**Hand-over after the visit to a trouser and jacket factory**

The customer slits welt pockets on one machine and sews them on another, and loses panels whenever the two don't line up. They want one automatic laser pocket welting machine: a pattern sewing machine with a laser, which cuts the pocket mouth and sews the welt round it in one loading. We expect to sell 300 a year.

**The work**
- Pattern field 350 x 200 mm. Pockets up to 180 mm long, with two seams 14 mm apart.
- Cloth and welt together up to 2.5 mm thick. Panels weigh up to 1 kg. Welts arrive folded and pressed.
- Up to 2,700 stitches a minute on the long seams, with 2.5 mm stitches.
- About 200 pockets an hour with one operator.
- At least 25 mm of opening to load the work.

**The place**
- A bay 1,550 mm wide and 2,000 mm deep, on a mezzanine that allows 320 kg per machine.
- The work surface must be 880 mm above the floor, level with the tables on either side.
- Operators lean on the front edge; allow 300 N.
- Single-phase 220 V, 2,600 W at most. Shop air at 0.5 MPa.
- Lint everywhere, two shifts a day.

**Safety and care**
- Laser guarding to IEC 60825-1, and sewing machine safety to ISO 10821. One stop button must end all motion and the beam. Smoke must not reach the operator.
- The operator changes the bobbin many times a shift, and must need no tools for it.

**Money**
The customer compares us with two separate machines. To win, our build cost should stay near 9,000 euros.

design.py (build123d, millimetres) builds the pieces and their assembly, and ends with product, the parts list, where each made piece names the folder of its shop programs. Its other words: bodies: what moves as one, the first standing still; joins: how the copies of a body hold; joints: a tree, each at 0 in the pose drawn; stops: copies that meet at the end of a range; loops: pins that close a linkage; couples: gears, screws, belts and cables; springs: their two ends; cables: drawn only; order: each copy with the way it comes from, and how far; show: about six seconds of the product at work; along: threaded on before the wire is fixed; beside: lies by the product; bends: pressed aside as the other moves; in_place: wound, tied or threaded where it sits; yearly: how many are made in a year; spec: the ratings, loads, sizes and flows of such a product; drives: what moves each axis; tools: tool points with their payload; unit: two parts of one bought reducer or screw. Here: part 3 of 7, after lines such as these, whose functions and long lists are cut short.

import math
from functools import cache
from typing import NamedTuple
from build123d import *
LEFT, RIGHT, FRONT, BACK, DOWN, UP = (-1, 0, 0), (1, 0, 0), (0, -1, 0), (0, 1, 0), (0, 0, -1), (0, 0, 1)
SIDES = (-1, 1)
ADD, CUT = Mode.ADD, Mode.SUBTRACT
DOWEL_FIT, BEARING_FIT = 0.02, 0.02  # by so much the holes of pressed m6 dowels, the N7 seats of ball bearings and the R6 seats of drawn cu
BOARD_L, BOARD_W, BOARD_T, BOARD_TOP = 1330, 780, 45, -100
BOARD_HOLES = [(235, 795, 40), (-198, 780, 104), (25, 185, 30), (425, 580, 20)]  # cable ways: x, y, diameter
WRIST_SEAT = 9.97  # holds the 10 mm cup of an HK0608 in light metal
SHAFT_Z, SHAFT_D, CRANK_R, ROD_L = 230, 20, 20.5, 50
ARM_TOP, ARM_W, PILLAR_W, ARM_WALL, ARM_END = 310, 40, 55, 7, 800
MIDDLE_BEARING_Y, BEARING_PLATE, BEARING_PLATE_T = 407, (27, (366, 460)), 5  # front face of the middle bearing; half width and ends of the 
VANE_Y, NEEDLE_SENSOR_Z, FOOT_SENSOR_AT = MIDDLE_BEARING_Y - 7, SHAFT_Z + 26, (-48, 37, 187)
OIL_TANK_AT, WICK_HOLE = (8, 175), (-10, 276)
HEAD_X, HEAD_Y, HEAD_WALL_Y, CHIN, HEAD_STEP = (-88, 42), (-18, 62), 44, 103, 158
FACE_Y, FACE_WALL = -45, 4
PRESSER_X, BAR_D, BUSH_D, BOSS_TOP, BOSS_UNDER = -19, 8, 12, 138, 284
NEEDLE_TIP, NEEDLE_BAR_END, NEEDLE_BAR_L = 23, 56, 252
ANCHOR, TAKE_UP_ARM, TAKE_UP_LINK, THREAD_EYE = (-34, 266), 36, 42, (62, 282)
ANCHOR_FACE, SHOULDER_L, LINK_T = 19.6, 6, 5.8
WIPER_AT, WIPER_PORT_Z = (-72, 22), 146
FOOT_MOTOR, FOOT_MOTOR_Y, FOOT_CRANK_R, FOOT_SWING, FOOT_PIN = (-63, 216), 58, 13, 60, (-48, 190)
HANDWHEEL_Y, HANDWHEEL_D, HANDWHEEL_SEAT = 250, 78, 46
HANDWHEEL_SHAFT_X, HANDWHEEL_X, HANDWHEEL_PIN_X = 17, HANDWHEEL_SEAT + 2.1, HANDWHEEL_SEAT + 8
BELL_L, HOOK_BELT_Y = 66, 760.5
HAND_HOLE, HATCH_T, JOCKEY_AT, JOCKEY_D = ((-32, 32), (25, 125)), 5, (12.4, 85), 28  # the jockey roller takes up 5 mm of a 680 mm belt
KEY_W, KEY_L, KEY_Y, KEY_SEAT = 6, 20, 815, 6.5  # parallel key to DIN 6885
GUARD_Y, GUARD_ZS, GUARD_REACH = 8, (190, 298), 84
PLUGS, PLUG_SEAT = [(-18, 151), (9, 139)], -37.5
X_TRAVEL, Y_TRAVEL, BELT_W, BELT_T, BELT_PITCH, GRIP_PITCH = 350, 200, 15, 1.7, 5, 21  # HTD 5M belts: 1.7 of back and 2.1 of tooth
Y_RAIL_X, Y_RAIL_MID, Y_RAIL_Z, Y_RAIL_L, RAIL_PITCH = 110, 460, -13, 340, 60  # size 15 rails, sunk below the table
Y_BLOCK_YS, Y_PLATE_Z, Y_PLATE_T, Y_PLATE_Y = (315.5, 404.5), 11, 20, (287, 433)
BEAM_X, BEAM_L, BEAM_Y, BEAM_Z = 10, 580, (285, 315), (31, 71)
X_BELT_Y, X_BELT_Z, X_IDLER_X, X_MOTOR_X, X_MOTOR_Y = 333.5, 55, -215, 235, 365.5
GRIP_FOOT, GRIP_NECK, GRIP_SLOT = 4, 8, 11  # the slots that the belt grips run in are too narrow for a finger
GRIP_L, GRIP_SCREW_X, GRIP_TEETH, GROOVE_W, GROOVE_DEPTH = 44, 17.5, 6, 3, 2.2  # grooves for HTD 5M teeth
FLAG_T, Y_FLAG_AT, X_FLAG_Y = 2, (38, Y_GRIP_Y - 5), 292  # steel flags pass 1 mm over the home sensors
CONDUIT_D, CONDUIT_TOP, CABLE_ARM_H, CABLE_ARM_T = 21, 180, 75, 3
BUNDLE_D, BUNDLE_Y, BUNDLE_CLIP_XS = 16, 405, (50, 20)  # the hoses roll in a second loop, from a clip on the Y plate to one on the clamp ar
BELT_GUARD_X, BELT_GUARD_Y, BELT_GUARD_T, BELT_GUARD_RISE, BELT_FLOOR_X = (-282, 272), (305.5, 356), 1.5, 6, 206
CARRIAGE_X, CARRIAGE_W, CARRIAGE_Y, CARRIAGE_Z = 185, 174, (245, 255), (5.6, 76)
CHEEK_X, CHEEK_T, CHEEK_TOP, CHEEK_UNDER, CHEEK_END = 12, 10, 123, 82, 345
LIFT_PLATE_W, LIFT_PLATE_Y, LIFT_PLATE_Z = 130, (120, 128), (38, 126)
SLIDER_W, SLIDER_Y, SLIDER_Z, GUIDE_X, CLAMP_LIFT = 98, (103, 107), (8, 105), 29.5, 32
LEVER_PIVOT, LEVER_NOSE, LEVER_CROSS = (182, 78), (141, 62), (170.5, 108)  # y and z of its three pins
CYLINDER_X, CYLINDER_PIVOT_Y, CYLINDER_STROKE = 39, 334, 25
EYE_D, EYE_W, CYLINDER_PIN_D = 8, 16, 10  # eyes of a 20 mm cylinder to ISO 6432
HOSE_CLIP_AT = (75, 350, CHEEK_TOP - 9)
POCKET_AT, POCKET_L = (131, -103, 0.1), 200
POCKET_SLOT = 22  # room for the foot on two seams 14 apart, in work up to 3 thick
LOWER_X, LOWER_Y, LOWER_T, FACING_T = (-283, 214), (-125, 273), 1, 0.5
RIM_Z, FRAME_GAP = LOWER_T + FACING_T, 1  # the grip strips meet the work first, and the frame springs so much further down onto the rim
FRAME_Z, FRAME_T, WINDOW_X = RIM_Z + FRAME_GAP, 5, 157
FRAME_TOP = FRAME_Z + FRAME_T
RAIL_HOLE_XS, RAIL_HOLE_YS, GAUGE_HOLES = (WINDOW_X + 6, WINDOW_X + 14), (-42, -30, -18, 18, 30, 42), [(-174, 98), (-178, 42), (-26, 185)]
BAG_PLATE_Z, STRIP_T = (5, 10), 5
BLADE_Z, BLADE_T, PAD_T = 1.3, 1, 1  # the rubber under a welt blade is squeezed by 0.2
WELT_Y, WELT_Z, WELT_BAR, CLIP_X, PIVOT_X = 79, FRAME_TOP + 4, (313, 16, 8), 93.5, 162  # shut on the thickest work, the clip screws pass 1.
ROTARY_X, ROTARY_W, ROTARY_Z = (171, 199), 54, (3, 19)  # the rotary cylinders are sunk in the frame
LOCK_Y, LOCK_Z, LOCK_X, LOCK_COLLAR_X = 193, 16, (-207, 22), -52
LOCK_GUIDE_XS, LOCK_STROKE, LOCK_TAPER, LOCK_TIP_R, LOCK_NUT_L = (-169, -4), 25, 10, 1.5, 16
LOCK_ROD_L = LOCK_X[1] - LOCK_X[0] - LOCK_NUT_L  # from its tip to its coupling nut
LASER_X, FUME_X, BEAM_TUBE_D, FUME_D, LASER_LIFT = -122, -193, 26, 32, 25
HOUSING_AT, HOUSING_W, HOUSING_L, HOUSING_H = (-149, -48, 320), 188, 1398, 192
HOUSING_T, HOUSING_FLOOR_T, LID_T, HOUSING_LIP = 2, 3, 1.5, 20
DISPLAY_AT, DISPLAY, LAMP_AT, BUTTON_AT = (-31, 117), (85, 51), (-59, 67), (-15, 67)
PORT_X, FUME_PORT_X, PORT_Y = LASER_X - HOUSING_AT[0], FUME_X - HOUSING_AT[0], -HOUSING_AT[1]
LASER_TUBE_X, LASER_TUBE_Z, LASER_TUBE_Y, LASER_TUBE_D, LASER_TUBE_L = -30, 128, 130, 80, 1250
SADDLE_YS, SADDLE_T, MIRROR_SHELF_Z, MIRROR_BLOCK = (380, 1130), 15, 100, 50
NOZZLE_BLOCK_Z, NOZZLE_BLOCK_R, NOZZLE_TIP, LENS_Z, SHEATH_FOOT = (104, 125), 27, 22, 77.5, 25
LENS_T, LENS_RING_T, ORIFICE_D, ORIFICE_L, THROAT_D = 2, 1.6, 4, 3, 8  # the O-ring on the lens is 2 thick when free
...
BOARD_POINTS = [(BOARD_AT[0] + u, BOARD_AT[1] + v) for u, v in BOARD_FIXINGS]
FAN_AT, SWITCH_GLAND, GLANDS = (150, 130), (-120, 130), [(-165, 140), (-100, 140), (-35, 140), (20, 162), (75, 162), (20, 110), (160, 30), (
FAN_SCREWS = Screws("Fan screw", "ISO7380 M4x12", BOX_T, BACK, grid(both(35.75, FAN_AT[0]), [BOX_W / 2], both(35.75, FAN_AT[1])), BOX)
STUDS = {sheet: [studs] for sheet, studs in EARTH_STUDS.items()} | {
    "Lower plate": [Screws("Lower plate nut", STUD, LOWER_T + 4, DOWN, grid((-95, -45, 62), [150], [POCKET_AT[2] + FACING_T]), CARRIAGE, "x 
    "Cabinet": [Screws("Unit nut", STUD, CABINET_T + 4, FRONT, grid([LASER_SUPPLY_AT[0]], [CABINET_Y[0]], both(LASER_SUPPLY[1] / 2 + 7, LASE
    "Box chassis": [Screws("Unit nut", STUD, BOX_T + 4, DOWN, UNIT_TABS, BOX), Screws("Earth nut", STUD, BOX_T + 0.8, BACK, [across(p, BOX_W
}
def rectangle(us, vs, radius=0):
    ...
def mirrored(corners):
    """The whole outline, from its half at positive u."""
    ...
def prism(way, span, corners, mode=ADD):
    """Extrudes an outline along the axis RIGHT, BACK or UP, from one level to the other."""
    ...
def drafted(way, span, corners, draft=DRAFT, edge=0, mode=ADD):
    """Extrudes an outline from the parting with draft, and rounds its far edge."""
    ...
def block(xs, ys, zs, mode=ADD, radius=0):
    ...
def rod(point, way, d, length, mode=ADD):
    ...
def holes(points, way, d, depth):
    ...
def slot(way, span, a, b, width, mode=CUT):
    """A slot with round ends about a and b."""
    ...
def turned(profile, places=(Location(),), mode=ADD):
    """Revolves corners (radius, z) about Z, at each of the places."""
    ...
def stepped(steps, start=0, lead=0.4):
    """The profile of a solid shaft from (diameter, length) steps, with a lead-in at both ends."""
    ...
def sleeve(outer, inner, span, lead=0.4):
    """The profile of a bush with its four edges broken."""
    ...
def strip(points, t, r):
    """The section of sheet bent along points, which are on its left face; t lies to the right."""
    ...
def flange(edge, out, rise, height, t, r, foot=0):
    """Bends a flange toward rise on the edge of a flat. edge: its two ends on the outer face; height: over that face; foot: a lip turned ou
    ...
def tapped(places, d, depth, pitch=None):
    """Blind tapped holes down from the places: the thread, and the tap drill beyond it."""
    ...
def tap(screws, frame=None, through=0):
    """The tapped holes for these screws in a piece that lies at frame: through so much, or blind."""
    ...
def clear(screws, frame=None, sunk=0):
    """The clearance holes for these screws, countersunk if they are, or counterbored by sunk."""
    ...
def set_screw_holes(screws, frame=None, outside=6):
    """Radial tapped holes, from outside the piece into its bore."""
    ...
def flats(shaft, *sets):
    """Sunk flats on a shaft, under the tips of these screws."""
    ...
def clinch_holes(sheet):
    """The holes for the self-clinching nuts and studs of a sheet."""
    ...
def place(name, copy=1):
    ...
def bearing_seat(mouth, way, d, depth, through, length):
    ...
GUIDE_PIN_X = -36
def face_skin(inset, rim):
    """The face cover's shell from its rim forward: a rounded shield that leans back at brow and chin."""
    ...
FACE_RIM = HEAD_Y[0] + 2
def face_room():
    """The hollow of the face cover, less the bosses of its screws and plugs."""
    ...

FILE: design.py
def face_outside():
    with BuildPart() as cover:
        add(face_skin(0, FACE_RIM))
        drafted(BACK, (FACE_Y - 1, FACE_Y + 1), rectangle((-39, 11), (233, 260), 7), 10, mode=CUT)  # recess for the badge
    return cover.part


@cache
def make_face_cover():
    with BuildPart() as cover:
        add(face_outside())
        add(face_room(), mode=CUT)
        block(both(100), (HEAD_Y[0], 0), (0, 2 * ARM_TOP), CUT)
        clear(FACE_SCREWS, sunk=15)
        clear(CHIN_SCREWS, sunk=10)
        for plug in PLUGS:
            rod(across(plug, FACE_Y), BACK, 9, 16, CUT)
            rod(across(plug, FACE_Y), BACK, 14, PLUG_SEAT - FACE_Y, CUT)
    return cover.part


WINDER_AT, THREAD_POST_AT = (8, 335), (0, 700)


@cache
def make_top_cover():
    half, (front, rear) = BEARING_PLATE
    with BuildPart() as cover:
        block(both(34), (96, ARM_END - 8), (ARM_TOP, ARM_TOP + 3), radius=8)
        clear(TOP_COVER_SCREWS)
        holes([(*WINDER_AT, ARM_TOP), (*THREAD_POST_AT, ARM_TOP)], UP, 6.6, 3)
        rod((*OIL_TANK_AT, ARM_TOP), UP, 12.5, 3, CUT)
        block(both(half + 0.5), (front - 0.5, rear + 0.5), (ARM_TOP, ARM_TOP + 3), CUT, 4)
    return cover.part


@cache
def make_bearing_plate():  # M12 x 1 for the needle sensor; it is screwed tight once the shaft has lined it up
    half, ends = BEARING_PLATE
    with BuildPart() as plate:
        block(both(half), ends, (ARM_TOP, ARM_TOP + BEARING_PLATE_T), radius=4)
        rod((0, VANE_Y, ARM_TOP), UP, 12, BEARING_PLATE_T, CUT)
        clear(BEARING_HANGER_SCREWS)
        clear(BEARING_PLATE_SCREWS)
    return plate.part


@cache
def make_bearing_hanger():  # seat for a 204 insert bearing, which halves the span of the main shaft
    with BuildPart() as hanger:
        prism(BACK, (0, 16), mirrored([(29, -29, 24), (29, ARM_TOP - SHAFT_Z)]))
        bearing_seat((0, 0, 0), BACK, 47 - BEARING_FIT, 14, 41, 16)
        tap(BEARING_HANGER_SCREWS, place("Bearing hanger"))
    return hanger.part


@cache
def make_belt_hatch():  # shuts the hand hole; the jockey roller is set in its slot
    (x, z), span = JOCKEY_AT, (ARM_END, ARM_END + HATCH_T)
    with BuildPart() as hatch:
        prism(BACK, span, rectangle(both(47), both(58, sum(HAND_HOLE[1]) / 2), 6))
        slot(BACK, span, (x - 5, z), (x + 5, z), 8.5)
        clear(HATCH_SCREWS)
    return hatch.part


@cache
def make_thread_post():  # M6 at its foot
    with BuildPart() as post:
        turned(stepped([(6, 10), (10, 34), (6, 8), (10, 8)], start=-10, lead=0.6))
        rod((-5, 0, 26), RIGHT, 5, 10, CUT)
    return post.part


@cache
def make_thread_bar():
    with BuildPart() as bar:
        turned(stepped([(5.03, 70)], start=-35))
        holes(grid([0], [-3], (-28, 18, 28)), BACK, 2, 6)
    return bar.part


@cache
def make_main_shaft():
    with BuildPart() as shaft:
        turned(stepped([(SHAFT_D, ARM_END + 28 - 30)], start=30, lead=1))
        slot(RIGHT, (KEY_SEAT, SHAFT_D), *[(0, z) for z in both((KEY_L - KEY_W) / 2, KEY_Y)], KEY_W)
        flats("Main shaft", CRANK_SCREWS, MITRE_SCREWS, VANE_SCREWS, UPPER_PULLEY_SCREWS)
    return shaft.part


@cache
def make_crank():  # with its counterweight
    with BuildPart() as crank:
        prism(BACK, (28, 41), mirrored([(9, CRANK_R + 9, 8), (17, 4, 15), (28, -4, 4), (22, -28, 16)]))
        rod((0, 41, 0), BACK, 26, HEAD_WALL_Y - 41)
        turned([(0, 28), (10, 28), (10, 43.5), (10.5, 44), (0, 44)], [at((0, 0, 0), BACK)], CUT)
        rod((0, 28, CRANK_R), BACK, 6, 13, CUT)
        set_screw_holes(CRANK_SCREWS, place("Crank"), outside=12)
    return crank.part


@cache
def make_crank_pin():  # hardened, and ground to h5 for two HK0808 needle bearings
    with BuildPart() as pin:
        turned(stepped([(12, 3), (8, 17.3), (6.03, 11)], start=7.7))
    return pin.part


@cache
def make_needle_rod():  # seats for an HK0808 and an HK0608 needle bearing
    flank = [(-9, 9, 8.9), (7, 9, 8), (15, 4, 8), (ROD_L - 13, 3.5, 6), (ROD_L - 5, 8, 5), (ROD_L + 8, 8, 7.9)]
    with BuildPart() as part:
        prism(UP, (0, 8), [(x, -y, r) for x, y, r in flank] + flank[::-1])
        rod((0, 0, 0), UP, 12 - BEARING_FIT, 8, CUT)
        rod((ROD_L, 0, 0), UP, WRIST_SEAT, 8, CUT)
    return part.part


@cache
def make_take_up_lever():
    (bx, bz), (ex, ez) = [(p[0] - CRANK_PIN[0], p[1] - CRANK_PIN[1]) for p in (TAKE_UP_PIN, THREAD_EYE)]
    with BuildPart() as lever:
        prism(BACK, (0, 8), [(-9, -9, 8.5), (9, -9, 8.5), (bx + 6.5, bz + 6.5, 6), (bx - 6.5, bz + 6.5, 6)])
        prism(BACK, (0, 3), [(bx, bz - 12), (20, ez - 4, 25), (ex + 3.5, ez - 3.5, 3), (ex + 3.5, ez + 3.5, 3), (20, ez + 4, 40), (bx, bz + 3)])
        rod((0, 0, 0), BACK, 12 - BEARING_FIT, 8, CUT)
        rod((bx, 0, bz), BACK, 5, 8, CUT)
        rod((ex, 0, ez), BACK, 2.5, 3, CUT)
    return lever.part


def small_link(length):
    slot(UP, (0, LINK_T), (0, 0), (length, 0), 11, ADD)
    holes([(0, 0, 0), (length, 0, 0)], UP, 6, LINK_T)


@cache
def make_take_up_link():
    with BuildPart() as part:
        small_link(TAKE_UP_LINK)
    return part.part


@cache
def make_foot_link():
    with BuildPart() as part:
        small_link(FOOT_LINK_L)
    return part.part


@cache
def make_needle_clamp():  # grips the bar; its wrist pin is hardened, and ground to h5 for a needle bearing
    with BuildPart() as clamp:
        turned(stepped([(14, 20.8), (6, 8.4)], start=-10))
        rod((-8, 0, 0), RIGHT, BAR_D, 16, CUT)
        rod((0, 0, -10), UP, 5, 8, CUT)
    return clamp.part


@cache
def make_needle_bar():
    with BuildPart() as bar:
        turned(stepped([(BAR_D - 0.03, NEEDLE_BAR_L)], lead=0.6))
        rod((0, 0, 0), UP, 2.05, 10, CUT)  # for the 2.0 shank of a DPx17 needle
        rod((0, 0, 5), FRONT, 3, 5, CUT)
    return bar.part


@cache
def make_bar_bush():  # oiled by a wick; its bore closes by 0.04 as it is pressed in
    with BuildPart() as bush:
        turned(sleeve(BUSH_D + 0.06, BAR_D + 0.05, (0, 45)))
    return bush.part


@cache
def make_presser_bar():
    with BuildPart() as bar:
        turned(stepped([(BAR_D - 0.03, 270)], lead=0.6))
        block((1.5, 5), both(5), (0, 16), CUT)  # flat for the foot
        rod((-5, 0, 7), RIGHT, 3, 10, CUT)
    return bar.part


@cache
def make_presser_foot():
    x = PRESSER_X + 1.5
    with BuildPart() as foot:
        prism(BACK, both(3.5), [(x, 32), (x, 10, 4), (-6, 3.5, 3), (-3.5, 2.5), (-3.5, 0), (3.5, 0), (3.5, 6.5), (-5, 6.5, 3), (x + 3.5, 12.5, 3), (x + 3.5, 32)])
        rod((0, 0, 0), UP, 3, 12, CUT)
        clear(FOOT_SCREWS, place("Presser foot"))
    return foot.part


@cache
def make_guide_bracket():
    pin, guide = FOOT_PIN[0] - PRESSER_X, GUIDE_PIN_X - PRESSER_X
    with BuildPart() as bracket:
        prism(UP, both(6), [(7, -10, 3), (7, 7, 3), (pin + 6, 7, 3.5), (pin + 6, 27.2), (pin - 6, 27.2), (pin - 6, -10, 6)])
        Hole(BAR_D / 2)
        rod((guide, 0, -6), UP, 6.2, 12, CUT)
        tapped([at((pin, 27.2, 0), BACK)], 5, 9)
        set_screw_holes(BRACKET_SCREWS, place("Guide bracket"))
    return bracket.part


@cache
def make_foot_crank():
    with BuildPart() as crank:
        slot(UP, (0, 10), (0, 0), (FOOT_CRANK_R, 0), 13, ADD)
        holes([(0, 0, 0), (FOOT_CRANK_R, 0, 0)], UP, 5, 10)
        set_screw_holes(FOOT_CRANK_SCREWS, place("Foot crank"))
    return crank.part


@cache
def make_presser_adjuster():  # M14 x 1, knurled head; guides the top of the presser bar
    with BuildPart() as screw:
        turned([(4, 0), (6.2, 0), (7, 0.8), (7, 42), (6.2, 42), (6.2, 45), (8.5, 45), (9, 45.5), (9, 57.5), (8.5, 58), (4, 58)])
    return screw.part


PRESSER_SPRING = (11.5, 1.2, 80)  # outside, wire, fitted length with the foot lifted


@cache
def make_presser_spring():
    outer, wire, length = PRESSER_SPRING
    with BuildPart() as spring:
        turned(rectangle((outer / 2 - wire, outer / 2), (0, length)))
    return spring.part


@cache
def make_handwheel_bush():  # greased; its bore closes by 0.04 as it is pressed in
    with BuildPart() as bush:
        turned([(5.4, -15), (7.6, -15), (8.03, -14.5), (8.03, 0), (11, 0), (11, 2), (5.4, 2), (5.025, 1.6), (5.025, -14.6)])
    return bush.part


@cache
def make_handwheel_shaft():
    with BuildPart() as shaft:
        turned(stepped([(9.96, 52)]))
        flats("Handwheel shaft", SIDE_MITRE_SCREWS)
        rod((-5, 0, HANDWHEEL_PIN_X - HANDWHEEL_SHAFT_X), RIGHT, 4 - DOWEL_FIT, 10, CUT)
    return shaft.part


@cache
def make_handwheel():
    r = HANDWHEEL_D / 2
    with BuildPart() as wheel:
        turned([(5, 0), (15, 0), (15, 12), (r - 1, 12), (r, 13), (r, 33), (r - 3, 36), (r - 8, 36), (r - 8, 33), (0, 33), (0, 22), (5, 22)])
        with Locations((0, 0, 12)), PolarLocations(r + 1.5, 24):
            Cylinder(3, 24, align=(Align.CENTER, Align.CENTER, Align.MIN), mode=CUT)
        rod((-15, 0, HANDWHEEL_PIN_X - HANDWHEEL_X), RIGHT, 4 - DOWEL_FIT, 30, CUT)  # for the cross pin
    return wheel.part


@cache
def make_motor_bell():  # pilots in the rear bearing's seat and on an 80 mm servo flange
    with BuildPart() as bell:
        turned([(18.5, -2), (20.5, -2), (20.98, -1.5), (20.98, 0), (51.5, 0), (52, 0.5), (52, BELL_L - 0.5), (51.5, BELL_L), (35.5, BELL_L), (35, BELL_L - 0.5), (35, 4), (18.5, 4)])
        clear(MAIN_MOTOR_SCREWS, place("Motor bell"))
        holes([(0, -30, z) for z in (16, 46)], FRONT, 12, 25)  # for the key of the coupling
        for screws in MOTOR_COVER_SCREWS:
            turned(rectangle((0, 2), (-20, 0)), screws.seats(place("Motor bell")), CUT)
    return bell.part


@cache
def make_motor_cover():
    half, t, length, top, low = 53.5, 1.5, 205, 56, -56
    with BuildPart() as cover:
        prism(BACK, (0, length - 2 * t), strip([(-half, low), (-half, top), (half, top), (half, low)], t, 12))
        flange([(x, length - 2 * t, top) for x in both(half - 15)], BACK, DOWN, top - low, t, t)
        for z in row(5, 14, -5):
            slot(BACK, (length - 5, length + 1), (-22, z), (22, z), 6)
        for screws in MOTOR_COVER_SCREWS:
            clear(screws, place("Motor cover"))
    return cover.part


def bent_rod(points, radius, d, wall=0):
    """Wire or tube bent through points."""
    with BuildLine() as path:
        FilletPolyline(*points, radius=radius)
    with BuildSketch(Plane(points[0], z_dir=Vector(points[1]) - Vector(points[0]))) as section:
        Circle(d / 2)
        if wall:
            Circle(d / 2 - wall, mode=CUT)
    sweep(section.sketch, path.wire())


GUARD_PATH = [(36, 0, GUARD_ZS[1]), (GUARD_REACH - 12, 0, GUARD_ZS[1]), (GUARD_REACH, 0, 255), (GUARD_REACH - 18, 0, GUARD_ZS[0]), (32, 0, GUARD_ZS[0])]


@cache
def make_take_up_guard():
    with BuildPart() as guard:
        bent_rod(GUARD_PATH, 16, 5)
    return guard.part


THREAD_WIRE_PATH = [(0, 0, 0), (31, 0, 0), (31, 0, -42), (22, 0, -42), (22, 0, -6)]


@cache
def make_thread_wire():  # an open loop that keeps the needle thread from whipping
    with BuildPart() as wire:
        bent_rod(THREAD_WIRE_PATH, 3, 2)
    return wire.part


@cache
def make_wiper_block():  # its jet blows the thread end off the work
    with BuildPart() as wiper:
        block((-81, -63), (-16, 30), (132, 154), radius=2)
        clear(WIPER_SCREWS)
        rod((*WIPER_AT, 132), UP, 5.1, WIPER_PORT_Z - 130, CUT)
        tapped([at((WIPER_AT[0], 30, WIPER_PORT_Z), BACK)], 5, 5)
    return wiper.part


WIPER_KNEE = Vector(*WIPER_AT, 104)
WIPER_PATH = [(*WIPER_AT, WIPER_PORT_Z - 3), tuple(WIPER_KNEE), tuple(WIPER_KNEE + (Vector(0, 0, NEEDLE_TIP - 6) - WIPER_KNEE) * 0.3)]  # it points just under the needle


@cache
def make_wiper_jet():
    with BuildPart() as jet:
        bent_rod(WIPER_PATH, 15, 5, 1)
    return jet.part


# ---------------------------------------------------------------- Feed
@cache
def make_y_plate():
    with BuildPart() as plate:
        block(both(Y_RAIL_X + 20), Y_PLATE_Y, (Y_PLATE_Z, Y_PLATE_Z + Y_PLATE_T), radius=4)
        block((-62, 30), (362, 412), (Y_PLATE_Z, Y_PLATE_Z + Y_PLATE_T), CUT, 12)
        clear(Y_BLOCK_SCREWS, sunk=Y_PLATE_T - 5.5)
        clear(Y_NECK_SCREWS, sunk=Y_PLATE_T - 7)
        tap(BEAM_SCREWS, through=Y_PLATE_T)
        for screws in (Y_FLAG_SCREWS, CABLE_ARM_SCREWS[0], BUNDLE_CLIP_SCREWS[0]):
            tap(screws, MACHINE)
    return plate.part


def belt_grip(height):
    """A foot that lies on the back of a belt, which runs along X, and a neck up to the carriage."""
    block(both(GRIP_L / 2), both(15), (0, GRIP_FOOT))
    prism(RIGHT, both(CHEEK_X), mirrored([(15, 0), (15, GRIP_FOOT), (GRIP_NECK / 2, GRIP_FOOT, 3), (GRIP_NECK / 2, height)]))


@cache
def make_y_grip_block():
    with BuildPart() as grip:
        belt_grip(Y_PLATE_Z - Y_BELT_TOP)
        clear(Y_GRIP_SCREWS, place("Y grip block"))
        tap(Y_NECK_SCREWS, place("Y grip block"))
    return grip.part


@cache
def make_pressure_plate():  # its grooves take the teeth of a belt, and its shoulders are screwed hard against the grip block
    r, half = GROOVE_W / 2, BELT_W / 2 + 0.25
    with BuildPart() as plate:
        block(both(15), both(GRIP_L / 2), (-6, BELT_T), radius=2)
        block(both(half), both(GRIP_L), (0, BELT_T), CUT)
        for y in row(GRIP_TEETH, BELT_PITCH):
            slot(RIGHT, both(15), (y, r - GROOVE_DEPTH), (y, 2 * BELT_T), GROOVE_W)
        holes(grid(both(GRIP_PITCH / 2), both(GRIP_SCREW_X), [BELT_T]), DOWN, 3, 8)
    return plate.part


@cache
def make_home_flag():
    with BuildPart() as flag:
        block(both(5), both(14), (-FLAG_T, 0), radius=1)
        clear(Y_FLAG_SCREWS, place("Home flag"))
    return flag.part


@cache
def make_cable_arm():
    frame = place("Cable arm")
    with BuildPart() as arm:
        prism(RIGHT, (-29, 15), strip([(0, CABLE_ARM_H), (0, 0), (-110, 0)], CABLE_ARM_T, CABLE_ARM_T))
        clear(CABLE_ARM_SCREWS[0], frame)
        tap(CONDUIT_CLIP_SCREWS[0], frame, through=CABLE_ARM_T)
    return arm.part


@cache
def make_beam():
    frame = place("Beam")
    with BuildPart() as beam:
        Box(BEAM_L + 10, BEAM_Y[1] - BEAM_Y[0], BEAM_Z[1] - BEAM_Z[0])
        clear(BEAM_SCREWS, frame, sunk=8)
        for screws in (X_RAIL_SCREWS, X_STOP_SCREWS, X_BRACKET_SCREWS, IDLER_PLATE_SCREWS, X_SENSOR_SCREWS, BELT_GUARD_SCREWS, BELT_FLOOR_SCREWS):
            tap(screws, frame)
    return beam.part


@cache
def make_x_motor_bracket():  # for a 60 mm servo flange
    frame = place("X motor bracket")
    with BuildPart() as bracket:
        prism(BACK, (-8, 0), rectangle((-32, 65), both(30), 4))
        prism(BACK, (BEAM_Y[1] - X_MOTOR_Y, -8), rectangle((32, 65), [z - X_BELT_Z for z in BEAM_Z], 4))
        rod((0, 0, 0), FRONT, 50, 8, CUT)
        clear(X_BRACKET_SCREWS, frame)
        tap(X_MOTOR_SCREWS, frame, through=8)
        tap(BRACKET_EARTH_SCREWS, frame)
    return bracket.part


@cache
def make_idler_plate():  # its slots tension the X belt
    with BuildPart() as plate:
        prism(BACK, (0, 8), rectangle((-56, 14), both(18), 4))
        for z in both(10):
            slot(BACK, (0, 8), (-46, z), (-38, z), 6)
        rod((0, 0, 0), BACK, 8, 8, CUT)
    return plate.part


@cache
def make_belt_guard():
    (left, right), (front, rear), t = BELT_GUARD_X, BELT_GUARD_Y, BELT_GUARD_T
    top = BEAM_Z[1] + BELT_GUARD_RISE + t
    with BuildPart() as guard:
        block((left + 2 * t, right), (front, rear - 2 * t), (top - t, top))
        flange([(x, rear - 2 * t, top) for x in (left + 2 * t, X_MOTOR_X - 17)], BACK, DOWN, top - BEAM_Z[0] - 1, t, t)
        flange([(left + 2 * t, y, top) for y in (BEAM_Y[1] + 2, rear - 2 * t)], LEFT, DOWN, top - BEAM_Z[0] - 1, t, t)
        block((CARRIAGE_X - X_TRAVEL - 16, CARRIAGE_X + 16), both(GRIP_SLOT / 2, X_BELT_Y), (top - t, top), CUT, 3)
        clear(BELT_GUARD_SCREWS)
    return guard.part


@cache
def make_belt_floor():  # shuts the guard from below, on either side of the Y plate
    with BuildPart() as floor:
        block(both(75), (BEAM_Y[0] + 2, BELT_GUARD_Y[1]), (-BELT_GUARD_T, 0), radius=3)
        clear(BELT_FLOOR_SCREWS, place("Belt floor"))
    return floor.part


# ---------------------------------------------------------------- Clamp arm
@cache
def make_carriage_plate():
    with BuildPart() as plate:
        prism(BACK, CARRIAGE_Y, rectangle(both(CARRIAGE_W / 2), CARRIAGE_Z, 3))
        for screws in (X_BLOCK_SCREWS, CHEEK_SCREWS):
            clear(screws, sunk=5.5)
        tap(BASE_SCREWS)
    return plate.part

@cache
def make_cheek():
    frame, (cross_y, cross_z) = place("Cheek", 2), LEVER_CROSS
    front, plate, over = LIFT_PLATE_Y[1], CARRIAGE_Y[0], CHEEK_UNDER
    with BuildPart() as cheek:
        prism(RIGHT, both(CHEEK_T / 2), [(front, 38), (200, 38, 20), (228, 10, 5), (plate, 10), (plate, over, 3.5), (CHEEK_END, over, 4), (CHEEK_END, CHEEK_TOP, 4), (front, CHEEK_TOP)])
        slot(RIGHT, both(CHEEK_T), (cross_y - 1, cross_z + 1), (2 * LEVER_PIVOT[0] - cross_y + 1, cross_z + 1), CYLINDER_PIN_D + 4)
        rod((-CHEEK_T, *LEVER_PIVOT), RIGHT, 10, 2 * CHEEK_T, CUT)
        rod((-CHEEK_T, CYLINDER_PIVOT_Y, cross_z), RIGHT, CYLINDER_PIN_D, 2 * CHEEK_T, CUT)
        clear(GRIP_BLOCK_SCREWS[1], frame)
        for screws in (CHEEK_SCREWS, LIFT_PLATE_SCREWS, LIFT_PLATE_LOW_SCREWS, ARM_COVER_SCREWS, X_FLAG_SCREWS):
            tap(screws, frame)
    return cheek.part


@cache
def make_arm_cover():  # its wing and its tail carry the hoses
    front, (x, y, _) = LIFT_PLATE_Y[1] + 0.5, HOSE_CLIP_AT
    left, right = both(10, BUNDLE_CLIP_XS[1])
    with BuildPart() as cover:
        prism(UP, (CHEEK_TOP, CHEEK_TOP + 3), [(-28, front, 3), (28, front, 3), (28, y - 10, 3), (x + 9, y - 10, 3), (x + 9, y + 10, 3), (right, y + 10, 3), (right, BUNDLE_Y + 6, 3), (left, BUNDLE_Y + 6, 3), (left, y + 10, 3), (-28, y + 10, 3)])
        clear(ARM_COVER_SCREWS)
        for screws in (HOSE_CLIP_SCREWS, BUNDLE_CLIP_SCREWS[1]):
            tap(screws, CARRIAGE, through=3)
    return cover.part


@cache
def make_x_grip_block():
    frame = place("X grip block")
    with BuildPart() as grip:
        belt_grip(101 - X_BELT_TOP)
        clear(X_GRIP_SCREWS, frame)
        for screws in GRIP_BLOCK_SCREWS:
            tap(screws, frame)
    return grip.part


@cache
def make_base_plate():
    with BuildPart() as plate:
        prism(UP, (CARRIAGE_Z[0] - 4, CARRIAGE_Z[0]), [(-108, 130, 4), (76, 130, 4), (87, 200, 20), (87, CARRIAGE_Y[1] + 1.5, 3), (-108, CARRIAGE_Y[1] + 1.5, 4)])
        clear(BASE_SCREWS)
        for x, y, _ in STUDS["Lower plate"][0].points:  # the lower plate slides in from the front, and is set in these slots
            slot(UP, (0, CARRIAGE_Z[0]), (x, y - 30), (x, y + 1), 4.5)
    return plate.part


@cache
def make_lift_plate():
    half, (low, top) = LIFT_PLATE_W / 2, LIFT_PLATE_Z
    with BuildPart() as plate:
        prism(BACK, LIFT_PLATE_Y, mirrored([(half, low, 2), (half, top - 7, 2), (half - 9, top - 7, 3.5), (half - 9, top, 2), (9, top), (9, top - 8, 3.5)]))
        prism(BACK, LIFT_PLATE_Y, rectangle(both(10), (LEVER_NOSE[1] - 13, LEVER_NOSE[1] + 10 + CLAMP_LIFT), 3.5), CUT)  # its top stops the lug
        clear(LIFT_PLATE_SCREWS)
        clear(LIFT_PLATE_LOW_SCREWS)
        clear(GUIDE_SCREWS, sunk=3.3)
    return plate.part


@cache
def make_slider():
    with BuildPart() as slider:
        prism(BACK, SLIDER_Y, rectangle(both(SLIDER_W / 2), SLIDER_Z, 3))
        prism(BACK, SLIDER_Y, rectangle(both(7), (24, 48), 2), CUT)
        for screws in (SLIDER_SCREWS, LUG_SCREWS, HANGER_SCREWS):
            clear(screws)
    return slider.part


@cache
def make_lug():
    y, z = LEVER_NOSE
    with BuildPart() as lug:
        prism(RIGHT, both(6), [(SLIDER_Y[1], z - 10), (y + 10, z - 10, 6), (y + 10, z + 10, 6), (SLIDER_Y[1], z + 10)])
        slot(RIGHT, both(6), (y - 5, z), (y + 1.5, z), 8.1)
        tap(LUG_SCREWS)
    return lug.part


@cache
def make_lever():
    (py, pz), (ny, nz), (cy, cz) = LEVER_PIVOT, LEVER_NOSE, LEVER_CROSS
    with BuildPart() as lever:
        prism(RIGHT, both(2.5), [(ny - 12, nz + 5, 7), (ny - 5, nz - 11, 7), (py + 13, pz - 5, 9), (cy + 5, cz + 11, 7), (cy - 11, cz + 5, 7), (py - 17, pz + 2, 6)])
        holes([(-2.5, *pin) for pin in (LEVER_PIVOT, LEVER_NOSE)], RIGHT, 8 - DOWEL_FIT, 5)
        rod((-2.5, *LEVER_CROSS), RIGHT, CYLINDER_PIN_D, 5, CUT)
    return lever.part


@cache
def make_cylinder_pin():  # grooves for DIN 6799 6 clips
    journal = EYE_W + 0.4
    end = [(EYE_D - 0.04, 2.6), (6, 0.75), (EYE_D - 0.04, journal)]
    with BuildPart() as pin:
        turned(stepped([*end, (CYLINDER_PIN_D + 0.03, 2 * CYLINDER_X - journal), *end[::-1]], start=-CYLINDER_X - journal / 2 - 3.35))
    return pin.part


@cache
def make_hanger():  # joins the frame to the slider
    with BuildPart() as hanger:
        Box(112, 12, 17, align=(Align.CENTER, Align.CENTER, Align.MIN))
        tap(FRAME_SCREWS, place("Hanger"))
        tap(HANGER_SCREWS, place("Hanger"), through=12)
    return hanger.part


# ---------------------------------------------------------------- Pocket clamp
def pocket_slot(span, longer, wider):
    block(both((POCKET_L + longer) / 2), both((POCKET_SLOT + wider) / 2), span, CUT, 3)


def lower_outline():
    (left, right), (front, rear) = LOWER_X, LOWER_Y
    return [(left, front, 3), (right, front, 3), (right, 195, 10), (132, 225, 10), (132, rear, 3), (-226, rear, 3), (-226, 172, 4), (left, 172, 3)]


@cache
def make_lower_plate():  # a light rim on the facing; the cloth lies in its window, 0.6 above the needle plate
    with BuildPart() as plate:
        prism(UP, (FACING_T, RIM_Z), lower_outline())
        block((-258, 192), (-92, 150), (FACING_T, RIM_Z), CUT, 3)
        clinch_holes("Lower plate")
    return plate.part


@cache
def make_facing():  # slides on the table
    with BuildPart() as facing:
        prism(UP, (0, FACING_T), lower_outline())
        pocket_slot((0, FACING_T), 2, 2)
    return facing.part


@cache
def make_clamp_frame():
    with BuildPart() as frame:
        prism(UP, (FRAME_Z, FRAME_TOP), [(-176, -101, 4), (162, -101, 4), (170, -120, 3), (206, -120, 4), (206, 120, 40), (200, 180, 12), (130, 210, 8), (112, 223, 3), (-4, 223, 3), (-10, 210, 4), (-174, 210, 4), (-188, 172, 5), (-188, 42, 4), (-176, 22, 4)])
        prism(UP, (FRAME_Z, FRAME_TOP), [(-WINDOW_X, -93, 3), (WINDOW_X, -93, 3), (WINDOW_X, 150, 28), (-WINDOW_X, 150, 10)], CUT)
        holes([(side * x, y, FRAME_Z) for side in SIDES for x in RAIL_HOLE_XS for y in RAIL_HOLE_YS], UP, 3.4, FRAME_T)  # for other pocket sizes
        holes([(x, y, FRAME_Z) for x, y in GAUGE_HOLES], UP, 3.4, FRAME_T)  # these and the slot take cloth gauges
        slot(UP, (FRAME_Z, FRAME_TOP), (-109, 186), (-80, 186), 8)
        for y in both(WELT_Y):
            block((ROTARY_X[0] - 0.5, ROTARY_X[1] + 0.5), both(ROTARY_W / 2 + 0.5, y), (FRAME_Z, FRAME_TOP), CUT, 2)
        for screws in (PIVOT_SCREWS, ROTARY_SCREWS, LOCK_CYLINDER_SCREWS, BAG_PLATE_SCREWS, HOSE_BLOCK_SCREWS):
            tap(screws, CLAMP, through=FRAME_T)
        clear(FRAME_SCREWS, CLAMP)
    return frame.part


BAG_PLATE = mirrored([(125, -18, 20), (145, -12, 20), (WINDOW_X + 13, -12, 2), (WINDOW_X + 13, 12, 2), (145, 12, 20), (125, 18, 20)])


@cache
def make_bag_plate():  # lies in the frame's window on rebated ends; its slot leaves room for the heel of the foot
    with BuildPart() as plate:
        prism(UP, BAG_PLATE_Z, BAG_PLATE)
        pocket_slot(BAG_PLATE_Z, 12, 0)
        for side in SIDES:
            block(sorted((side * (WINDOW_X - 1), side * (WINDOW_X + 14))), both(15), (BAG_PLATE_Z[0], FRAME_TOP), CUT)
        clear(BAG_PLATE_SCREWS)
    return plate.part


@cache
def make_grip_strip():  # firm sponge under the bag plate, at its free thickness; it meets the cloth before the frame does
    with BuildPart() as grip:
        block(both(POCKET_L / 2 + 10), both(3), (-STRIP_T, 0), radius=1)
    return grip.part


@cache
def make_welt_bar():
    length, width, height = WELT_BAR
    with BuildPart() as bar:
        Box(length, width, height)
        holes(grid(both(CLIP_X), [0], [-height / 2]), UP, 4, height)
        holes(grid(row(4, 40), [0], [-height / 2]), UP, 3, height)  # for the clips of shorter pockets
        for side in SIDES:
            rod((side * length / 2, 0, 0), (-side, 0, 0), 5, 14, CUT)
        set_screw_holes(WELT_SET_SCREWS[0], place("Welt bar"))
    return bar.part


WELT_PIN_FLAT = 2  # from the axis


@cache
def make_welt_drive_pin():  # one flat for the bar's set screw, one for the cylinder's hollow shaft
    with BuildPart() as pin:
        turned(stepped([(4.98, 40)], lead=0.3))
        for span in ((0, 11), (27, 40)):
            block((WELT_PIN_FLAT, 3), both(3), span, CUT)
    return pin.part


@cache
def make_welt_clip():  # counts from the hinge, toward the slit
    top, low = WELT_BAR[2] / 2 + 1.5, BLADE_Z + BLADE_T + 1.5 - WELT_Z
    with BuildPart() as clip:
        prism(RIGHT, both(10), strip([(-9, top), (25, top), (25, low), (55, low)], 1.5, 1.5))
        slot(UP, (0, top), (0, -4), (0, 8), 4.5)
    return clip.part


@cache
def make_welt_blade():  # holds a welt that comes folded and pressed; it counts from the hinge, toward the slit
    with BuildPart() as blade:
        prism(UP, (BLADE_Z - WELT_Z, BLADE_Z + BLADE_T - WELT_Z), mirrored([(118, 42, 30), (146, 20, 2), (152, 28, 2), (122, 58, 40)]))
    return blade.part


@cache
def make_blade_pad():
    with BuildPart() as pad:
        block(both(POCKET_L / 2 + 5), both(7), (-PAD_T, 0), radius=2)
    return pad.part


def pillow(rise):
    """A block for a 5 mm pin, whose reamed bore lies so high above its foot."""
    prism(RIGHT, both(5), mirrored([(14, -rise), (14, 5 - rise), (5.5, 5 - rise, 1.5), (5.5, 6, 3)]))
    rod((-5, 0, 0), RIGHT, 5.05, 10, CUT)
    holes(grid([0], both(10), [-rise]), UP, 3.4, 5)


@cache
def make_pivot_block():
    with BuildPart() as pivot:
        pillow(WELT_Z - FRAME_TOP)
    return pivot.part


@cache
def make_lock_guide():
    with BuildPart() as guide:
        pillow(LOCK_Z - FRAME_TOP)
    return guide.part


@cache
def make_keeper():  # the lock rod wedges under its sloping roof, over cloth of any thickness, and draws the frame down; it counts from the rod's tip
    low, slope, mouth = RIM_Z - LOCK_Z, math.tan(math.radians(LOCK_TAPER)), LOCK_STROKE - 2
    with BuildPart() as keeper:
        block((-10, 17), both(17), (low, low + 4))
        prism(BACK, both(4), [(-10, low), (17, low), (17, low + 4), (-3, low + 4, 2.5), (-3, LOCK_TIP_R - 3 * slope, 2.5), (mouth, LOCK_TIP_R + mouth * slope), (mouth, 9, 1), (-10, 9, 4)])
        holes([(x - LOCK_X[0], y - LOCK_Y, low) for x, y, _ in STUDS["Lower plate"][1].points], UP, CLEARANCE[4], 4)
    return keeper.part


@cache
def make_lock_rod():  # tapered like the keeper's roof; M4 at its other end
    taper = (2.5 - LOCK_TIP_R) / math.tan(math.radians(LOCK_TAPER))
    with BuildPart() as lock:
        turned([(0, 0), (LOCK_TIP_R, 0), (2.5, taper), (2.5, LOCK_ROD_L - 2), (2, LOCK_ROD_L - 2), (2, LOCK_ROD_L + 7.5), (1.5, LOCK_ROD_L + 8), (0, LOCK_ROD_L + 8)])
    return lock.part


# ---------------------------------------------------------------- Laser
@cache
def make_housing_floor():
    t, inset = HOUSING_FLOOR_T, HOUSING_T + 2 * HOUSING_FLOOR_T
    with BuildPart() as floor:
        block(both(HOUSING_W / 2), (inset, HOUSING_L - inset), (0, t))
        for y, out in ((inset, FRONT), (HOUSING_L - inset, BACK)):
            flange([(x, y, 0) for x in both(68)], out, UP, 22, t, t)
        rod((PORT_X, PORT_Y, 0), UP, BEAM_TUBE_D + 1.5, t, CUT)
        rod((FUME_PORT_X, PORT_Y, 0), UP, FUME_D + 3, t, CUT)
        rod((*HOSE_PORT, 0), UP, 24, t, CUT)
        block([x - HOUSING_AT[0] for x in RISER[0]], [y - HOUSING_AT[1] for y in RISER[1]], (0, t), CUT, 15)
        for screws in (*SIDE_SCREWS, SADDLE_SCREWS, SHELF_POST_SCREWS, COLLAR_SCREWS, HOUSING_SCREWS, CABINET_TOP_SCREWS):
            clear(screws, HOUSING)
        tap(ELBOW_SCREWS, through=t)
        clinch_holes("Housing floor")
    return floor.part


def side_panel():
    t, x = HOUSING_T, HOUSING_W / 2
    ys, zs = (3 * t, HOUSING_L - 3 * t), (HOUSING_FLOOR_T + 2 * t, HOUSING_H - LID_T - 2 * t)
    block((x - t, x), ys, zs)
    for z, out in zip(zs, (DOWN, UP)):
        flange([(x, y, z) for y in (ys[0] + HOUSING_LIP, ys[1] - HOUSING_LIP)], out, LEFT, HOUSING_LIP, t, t)
    for y, out in zip(ys, (FRONT, BACK)):
        flange([(x, y, z) for z in (zs[0] + HOUSING_LIP, zs[1] - HOUSING_LIP)], out, LEFT, HOUSING_LIP, t, t)


@cache
def make_left_side():  # drawn as the right one, and turned round
    with BuildPart() as side:
        side_panel()
        clinch_holes("Left side")
    return side.part


MARKER_GROMMET = (HOUSING_W / 2, 130, 165)


@cache
def make_right_side():
    with BuildPart() as side:
        side_panel()
        clinch_holes("Right side")
        clear(LID_SWITCH_SCREWS)
        rod(MARKER_GROMMET, LEFT, 20, HOUSING_T, CUT)
    return side.part


def end_panel():
    t, top = HOUSING_T, HOUSING_H - LID_T
    prism(BACK, (0, t), rectangle(both(HOUSING_W / 2), (0, top - 2 * t)))
    flange([(x, 0, top - 2 * t) for x in both(HOUSING_W / 2)], UP, BACK, HOUSING_LIP, t, t)
    clear(END_SCREWS[0])


@cache
def make_front_panel():
    with BuildPart() as panel:
        end_panel()
        clinch_holes("Front panel")
        prism(BACK, (0, HOUSING_T), rectangle(both(DISPLAY[0] / 2 - 4, DISPLAY_AT[0]), both(DISPLAY[1] / 2 - 4, DISPLAY_AT[1]), 1), CUT)
        holes([across(LAMP_AT, 0), across(BUTTON_AT, 0)], BACK, 22.3, HOUSING_T)
    return panel.part


@cache
def make_rear_panel():
    with BuildPart() as panel:
        end_panel()
        clinch_holes("Rear panel")
        for z in row(5, 8, 50):  # narrow vents, in the corner furthest from the anode
            slot(BACK, (0, HOUSING_T), (-68, z), (-28, z), 2.5)
    return panel.part


@cache
def make_lid():
    with BuildPart() as lid:
        block(both(HOUSING_W / 2), (0, HOUSING_L), (HOUSING_H - LID_T, HOUSING_H), radius=2)
        clear(LID_SCREWS)
        clinch_holes("Lid")
    return lid.part


@cache
def make_laser_bracket():
    with BuildPart() as bracket:
        prism(BACK, LASER_BRACKET_Y, strip([(-160, HOUSING_AT[2]), (LASER_BRACKET_X, HOUSING_AT[2]), (LASER_BRACKET_X, 220)], 6, 8))
        clear(LASER_BRACKET_SCREWS)
        tap(HOUSING_SCREWS, through=6)
    return bracket.part


@cache
def make_cabinet():  # carries the housing and holds the laser supply
    t, (left, right), (front, rear), low, top = CABINET_T, CABINET_X, CABINET_Y, BOARD_TOP, HOUSING_AT[2]
    ys, zs = (front + 2 * t, rear - 2 * t), (low + 2 * t, top - 2 * t)
    with BuildPart() as cabinet:
        block((right - t, right), ys, zs)
        for z, out in zip(zs, (DOWN, UP)):
            flange([(right, y, z) for y in ys], out, LEFT, right - left, t, t)
        for y, out, end in zip(ys, (FRONT, BACK), CABINET_WALL_XS):
            flange([(right, y, z) for z in zs], out, LEFT, right - end, t, t)
        block(*RISER, (top - t, top), CUT, 15)
        rod((*BOARD_HOLES[1][:2], low), UP, CABINET_GROMMET, t, CUT)
        clear(CABINET_SCREWS)
        clinch_holes("Cabinet")
    return cabinet.part


@cache
def make_cabinet_door():
    t, x, (front, rear) = 1.5, CABINET_X[0] - 3, CABINET_Y
    with BuildPart() as door:
        prism(UP, (BOARD_TOP + 2, HOUSING_AT[2]), strip([(CABINET_WALL_XS[0] + 19, front - t), (x, front - t), (x, rear + t), (CABINET_WALL_XS[1] + 19, rear + t)], t, t))
        for z in row(8, 18, 110):
            slot(RIGHT, (x, x + t), (front + 70, z), (rear - 70, z), 5)
        for screws in DOOR_SCREWS:
            clear(screws)
    return door.part


@cache
def make_saddle():
    foot = HOUSING_FLOOR_T - LASER_TUBE_Z
    with BuildPart() as saddle:
        prism(BACK, both(SADDLE_T / 2), mirrored([(40, foot), (40, -60, 20), (57, -35, 20), (57, -1)]))
        rod((0, -SADDLE_T / 2, 0), BACK, LASER_TUBE_D + 4, SADDLE_T, CUT)
        prism(BACK, both(SADDLE_T / 2), rectangle(both(24), (foot + 5, -56), 8), CUT)  # for the fume hose and the leads
        for screws in (SADDLE_SCREWS, CAP_SCREWS):
            tap(screws._replace(grip=screws.grip + (screws is CAP_SCREWS)), place("Saddle"))
    return saddle.part


@cache
def make_saddle_cap():
    with BuildPart() as cap:
        prism(BACK, both(SADDLE_T / 2), mirrored([(57, 0), (57, 26, 4), (28, 51, 14)]))
        rod((0, -SADDLE_T / 2, 0), BACK, LASER_TUBE_D + 4, SADDLE_T, CUT)
        clear(CAP_SCREWS, place("Saddle cap"), sunk=30)
    return cap.part


@cache
def make_mirror_shelf():
    with BuildPart() as shelf:
        prism(UP, (MIRROR_SHELF_Z, MIRROR_SHELF_Z + 3), [(-42, PORT_Y - 12, 4), (-8, PORT_Y - 26, 4), (44, PORT_Y - 26, 4), (72, 88, 4), (72, 112, 4), (-42, 112, 4)])
        rod((PORT_X, PORT_Y, MIRROR_SHELF_Z), UP, 16, 3, CUT)
        clear(MIRROR_SHELF_SCREWS)
        clear(MIRROR_BLOCK_SCREWS)
    return shelf.part


@cache
def make_mirror_block():  # the beam turns at its origin, from -X to -Y
    half, back = MIRROR_BLOCK / 2, 1.1 * math.sqrt(2)
    with BuildPart() as mount:
        prism(UP, both(half), [(-half, -half), (half - 6 - back, -half), (half - 6 - back, 6 - half), (6 - half, half - 6 - back), (-half, half - 6 - back)])
        rod((-half, 0, 0), RIGHT, 14, MIRROR_BLOCK, CUT)
        rod((0, -half, 0), BACK, 14, MIRROR_BLOCK, CUT)
        tap(MIRROR_SCREWS[0], MIRROR_FRAMES[0])
        for frame in MIRROR_FRAMES:
            tap(MIRROR_BLOCK_SCREWS, frame)
    return mount.part


@cache
def make_mirror_plate():  # tilts on three screws against an O-ring
    with BuildPart() as plate:
        turned([(0, 3), (12.55, 3), (12.55, 1), (23, 1), (23, 7), (0, 7)])
        holes(MIRROR_SCREW_POINTS, DOWN, 3.4, 6)
    return plate.part


@cache
def make_collar():  # the beam tube slides in it without touching
    with BuildPart() as collar:
        turned([(14.25, -40), (16, -40), (20.5, -33), (20.5, 0), (14.25, 0), (13.75, -0.5), (13.75, -39.5)])
        tap(COLLAR_SCREWS, place("Collar"))
    return collar.part


@cache
def make_beam_tube():  # M22 x 1 at its foot, where it presses on the lens through an O-ring
    r = BEAM_TUBE_D / 2
    with BuildPart() as tube:
        turned([(8, 0), (10.3, 0), (11, 0.7), (11, 8), (10.2, 8), (10.2, 11), (r, 11), (r, 253), (r - 1, 254), (8, 254)])
    return tube.part


@cache
def make_nozzle():  # seat for a 20 mm lens; the beam is 2.5 wide where it enters the short orifice
    seat, tube = LENS_Z - LENS_T / 2 - NOZZLE_TIP, BEAM_TUBE_FOOT - NOZZLE_TIP
    orifice, throat = ORIFICE_D / 2, THROAT_D / 2
    with BuildPart() as nozzle:
        turned([(orifice, 0), (4, 0), (15, 24), (15, tube + 10.5), (14.5, tube + 11), (11, tube + 11), (11, tube + 1.5), (11.2, tube + 1.5), (11.2, tube - 0.5), (10.1, tube - 0.5), (10.1, seat), (8, seat),
                (8, 24), (throat, 24 - 0.6 * (8 - throat)), (throat, ORIFICE_L + 0.6 * (throat - orifice)), (orifice, ORIFICE_L)])
        rod((0, 15, 40), FRONT, 5, 8, CUT)  # M5 air port
    return nozzle.part


FUME_PATH = [(0, 0, 332), (0, 0, 72), (30, 0, 46)]


@cache
def make_fume_tube():
    with BuildPart() as tube:
        bent_rod(FUME_PATH, 56, FUME_D, 2)
    return tube.part


@cache
def make_fume_elbow():  # the fume tube telescopes into it
    with BuildPart() as elbow:
        turned([(0, 0), (19.5, 0), (19.5, 46, 5), (0, 46)])
        prism(UP, (0, 3), [(-8, -33, 4), (8, -33, 4), (33, -8, 4), (33, 8, 4), (0, 8), (-8, 0)])
        rod((0, 0, 24), BACK, 25, 50)
        rod((0, 0, 0), UP, FUME_D + 2, 43, CUT)
        rod((0, 0, 24), BACK, 21, 50, CUT)
        clear(ELBOW_SCREWS, place("Fume elbow"))
    return elbow.part


@cache
def make_nozzle_block():
    r = NOZZLE_BLOCK_R
    with BuildPart() as holder:
        prism(UP, NOZZLE_BLOCK_Z, [(FUME_X - r, -r, r - 0.1), (-97, -r, 6), (-97, 48, 4), (-140, 48, 4), (-140, r, 5), (FUME_X - r, r, r - 0.1)])
        rod((LASER_X, 0, 0), UP, BEAM_TUBE_D + 0.1, NOZZLE_BLOCK_Z[1], CUT)
        rod((FUME_X, 0, 0), UP, FUME_D + 0.3, NOZZLE_BLOCK_Z[1], CUT)
        set_screw_holes(TUBE_SET_SCREWS)
        tap(SHEATH_SCREWS)
        clear(LIFT_PLATE_BOLTS, sunk=2)
    return holder.part


@cache
def make_sheath():  # clear guard round the cutting point
    r, top = NOZZLE_BLOCK_R + 2, NOZZLE_BLOCK_Z[1] - 2
    with BuildPart() as sheath:
        prism(UP, (SHEATH_FOOT, top), strip([(-95, 20), (-95, -r), (FUME_X - r - 6, -r), (FUME_X - r - 6, r), (-150, r)], 2, 6))
        clear(SHEATH_SCREWS)
        holes([(x, -r, z) for x, _, z in TUBE_SET_SCREWS.points], BACK, 7, 2)
    return sheath.part


@cache
def make_marker_arm():
    x = HOUSING_AT[0] + HOUSING_W / 2
    with BuildPart() as arm:
        prism(BACK, both(19, MARKER_Y + 8), strip([(x, MARKER_ARM_TOP - 36), (x, MARKER_ARM_TOP), (MARKER_XS[1] + 12, MARKER_ARM_TOP)], 4, 4))
        holes(grid(MARKER_XS, [MARKER_Y], [MARKER_ARM_TOP]), DOWN, 6.6, 4)
        clear(MARKER_ARM_SCREWS)
    return arm.part


@cache
def make_marker_holder():
    height = MARKER_Z[1] - MARKER_Z[0]
    with BuildPart() as holder:
        block(both(12.5), (-28, 7), (0, height), radius=5)
        rod((0, -16, 0), UP, 14, height, CUT)
        tapped([at((0, 0, height))], 6, 10)
        set_screw_holes(MARKER_SCREWS, place("Marker holder"))
        rod((0, -16, THUMB_SCREW_Z - MARKER_Z[0]), LEFT, 4, 13, CUT)  # M4 for the thumb screw
    return holder.part


# ---------------------------------------------------------------- Touch panel, thread stand and control box
@cache
def make_screen_post():
    r = SCREEN_POST_D / 2
    with BuildPart() as post:
        turned(rectangle((r - 2, r), (BOARD_TOP + 4, SCREEN_POST_TOP)))
        rod((-r, 0, SCREEN_Z), RIGHT, TILT_BOSS_D, 2 * r, CUT)
        rod((0, 0, POLE_SET_SCREWS.points[0][2]), BACK, 6.6, r, CUT)
        rod((0, 0, SCREEN_POST_TOP), DOWN, SOCKET_D, SOCKET_L + 2, CUT)
    return post.part


@cache
def make_tilt_boss():  # welded through the post; the bolt squeezes the bracket against its ends
    with BuildPart() as boss:
        turned(sleeve(TILT_BOSS_D, 6.6, both(TILT_BOSS_L / 2)))
    return boss.part


@cache
def make_post_foot():
    with BuildPart() as foot:
        rod((0, 0, BOARD_TOP), UP, 84, 4)
        Hole(12)
        clear(POST_FOOT_SCREWS)
    return foot.part


@cache
def make_screen_bracket():  # tilts on the post
    end, half = SCREEN_REACH + 7, TILT_BOSS_L / 2 + 2
    with BuildPart() as bracket:
        prism(UP, both(48), strip([(half, end), (half, 0), (-half, 0), (-half, end)], 2, 2))
        for side in SIDES:
            prism(RIGHT, both(half), [(18, side * 49), (end + 1, side * 49), (end + 1, side * 12)], CUT)
        rod((-half, SCREEN_REACH, 0), RIGHT, 6.6, 2 * half, CUT)
        clear(SCREEN_SCREWS)
    return bracket.part


@cache
def make_pole_socket():  # the pole stands on a step in its bore
    bore, r = POLE_D / 2 + 0.05, SOCKET_D / 2 + 0.04
    with BuildPart() as socket:
        turned([(8, -SOCKET_L), (r - 0.6, -SOCKET_L), (r, 1 - SOCKET_L), (r, 0), (16, 0), (16, 2), (15, 3), (bore + 0.5, 3), (bore, 2.5), (bore, 4 - SOCKET_L), (8, 4 - SOCKET_L)])
        set_screw_holes(POLE_SET_SCREWS, place("Pole socket"))
    return socket.part


@cache
def make_pole():
    foot = SCREEN_POST_TOP - SOCKET_L + 4
    with BuildPart() as pole:
        rod((0, 0, foot), UP, POLE_D, POLE_TOP - foot)
        for span in (both(15, SPOOL_ARM_Z + 2), both(11.2, GUIDE_BAR_Z)):  # flats
            block(both(POLE_D / 2), (POLE_FLAT, POLE_D), span, CUT)
        tap(SPOOL_ARM_SCREWS)
        tap(GUIDE_BAR_SCREWS)
    return pole.part


@cache
def make_spool_arm():
    y, top = POLE_FLAT, SPOOL_ARM_Z + 16
    with BuildPart() as arm:
        prism(RIGHT, (DISH_XS[0] - 22, 14), strip([(y, top - 28), (y, top), (y + 36, top)], 2, 2))
        holes(grid(DISH_XS, [DISH_Y], [top]), DOWN, 5.5, 2)
        clear(SPOOL_ARM_SCREWS)
    return arm.part

@cache
def make_guide_bar():
    with BuildPart() as bar:
        prism(BACK, (POLE_FLAT, POLE_FLAT + 4), rectangle((-252, 14), both(11, GUIDE_BAR_Z), 4))
        holes(grid((-238, -150, -102), [POLE_FLAT], [GUIDE_BAR_Z]), BACK, 8, 4)
        clear(GUIDE_BAR_SCREWS)
    return bar.part


DISH_UNDERSIDE = [(3.8, 31), (3.8, 28.8), (6, 28.8, 1), (9.8, 0, 2), (DISH_D / 2 - 3, 0, 2), (DISH_D / 2, 5)]
DISH_TOP = [(DISH_D / 2 - 2.5, 5), (DISH_D / 2 - 4.2, 2.2, 1), (11.7, 2.2, 1), (7.9, 31, 2.5)]


@cache
def make_dish():
    with BuildPart() as dish:
        turned(DISH_UNDERSIDE + DISH_TOP)
    return dish.part


@cache
def make_spool_pin():  # M5 at its foot
    with BuildPart() as pin:
        turned(stepped([(5, 10), (7, 143)], start=-10, lead=0.5))
    return pin.part


@cache
def make_box_chassis():
    t, xs, ys = BOX_T, both(BOX_L / 2 - 2 * BOX_T), both(BOX_W / 2 - 2 * BOX_T)
    with BuildPart() as chassis:
        block(xs, ys, (0, t))
        for y, out in zip(ys, (FRONT, BACK)):
            flange([(x, y, 0) for x in xs], out, UP, BOX_H - 1, t, t)
        for x, out in zip(xs, (LEFT, RIGHT)):
            flange([(x, y, 0) for y in ys], out, UP, 24, t, t)
        holes([across(gland, BOX_W / 2) for gland in GLANDS], FRONT, 32.5, t)
        for z in row(5, 12, FAN_AT[1]):
            slot(BACK, (BOX_W / 2 - t, BOX_W / 2), (FAN_AT[0] - 23, z), (FAN_AT[0] + 23, z), 7)
        rod(across(SWITCH_GLAND, -BOX_W / 2), BACK, 32.5, t, CUT)
        holes([(x, y, 0) for x, y in BOARD_POINTS], UP, 4.2, t)
        clear(BOX_SCREWS)
        clear(FAN_SCREWS)
        clinch_holes("Box chassis")
    return chassis.part
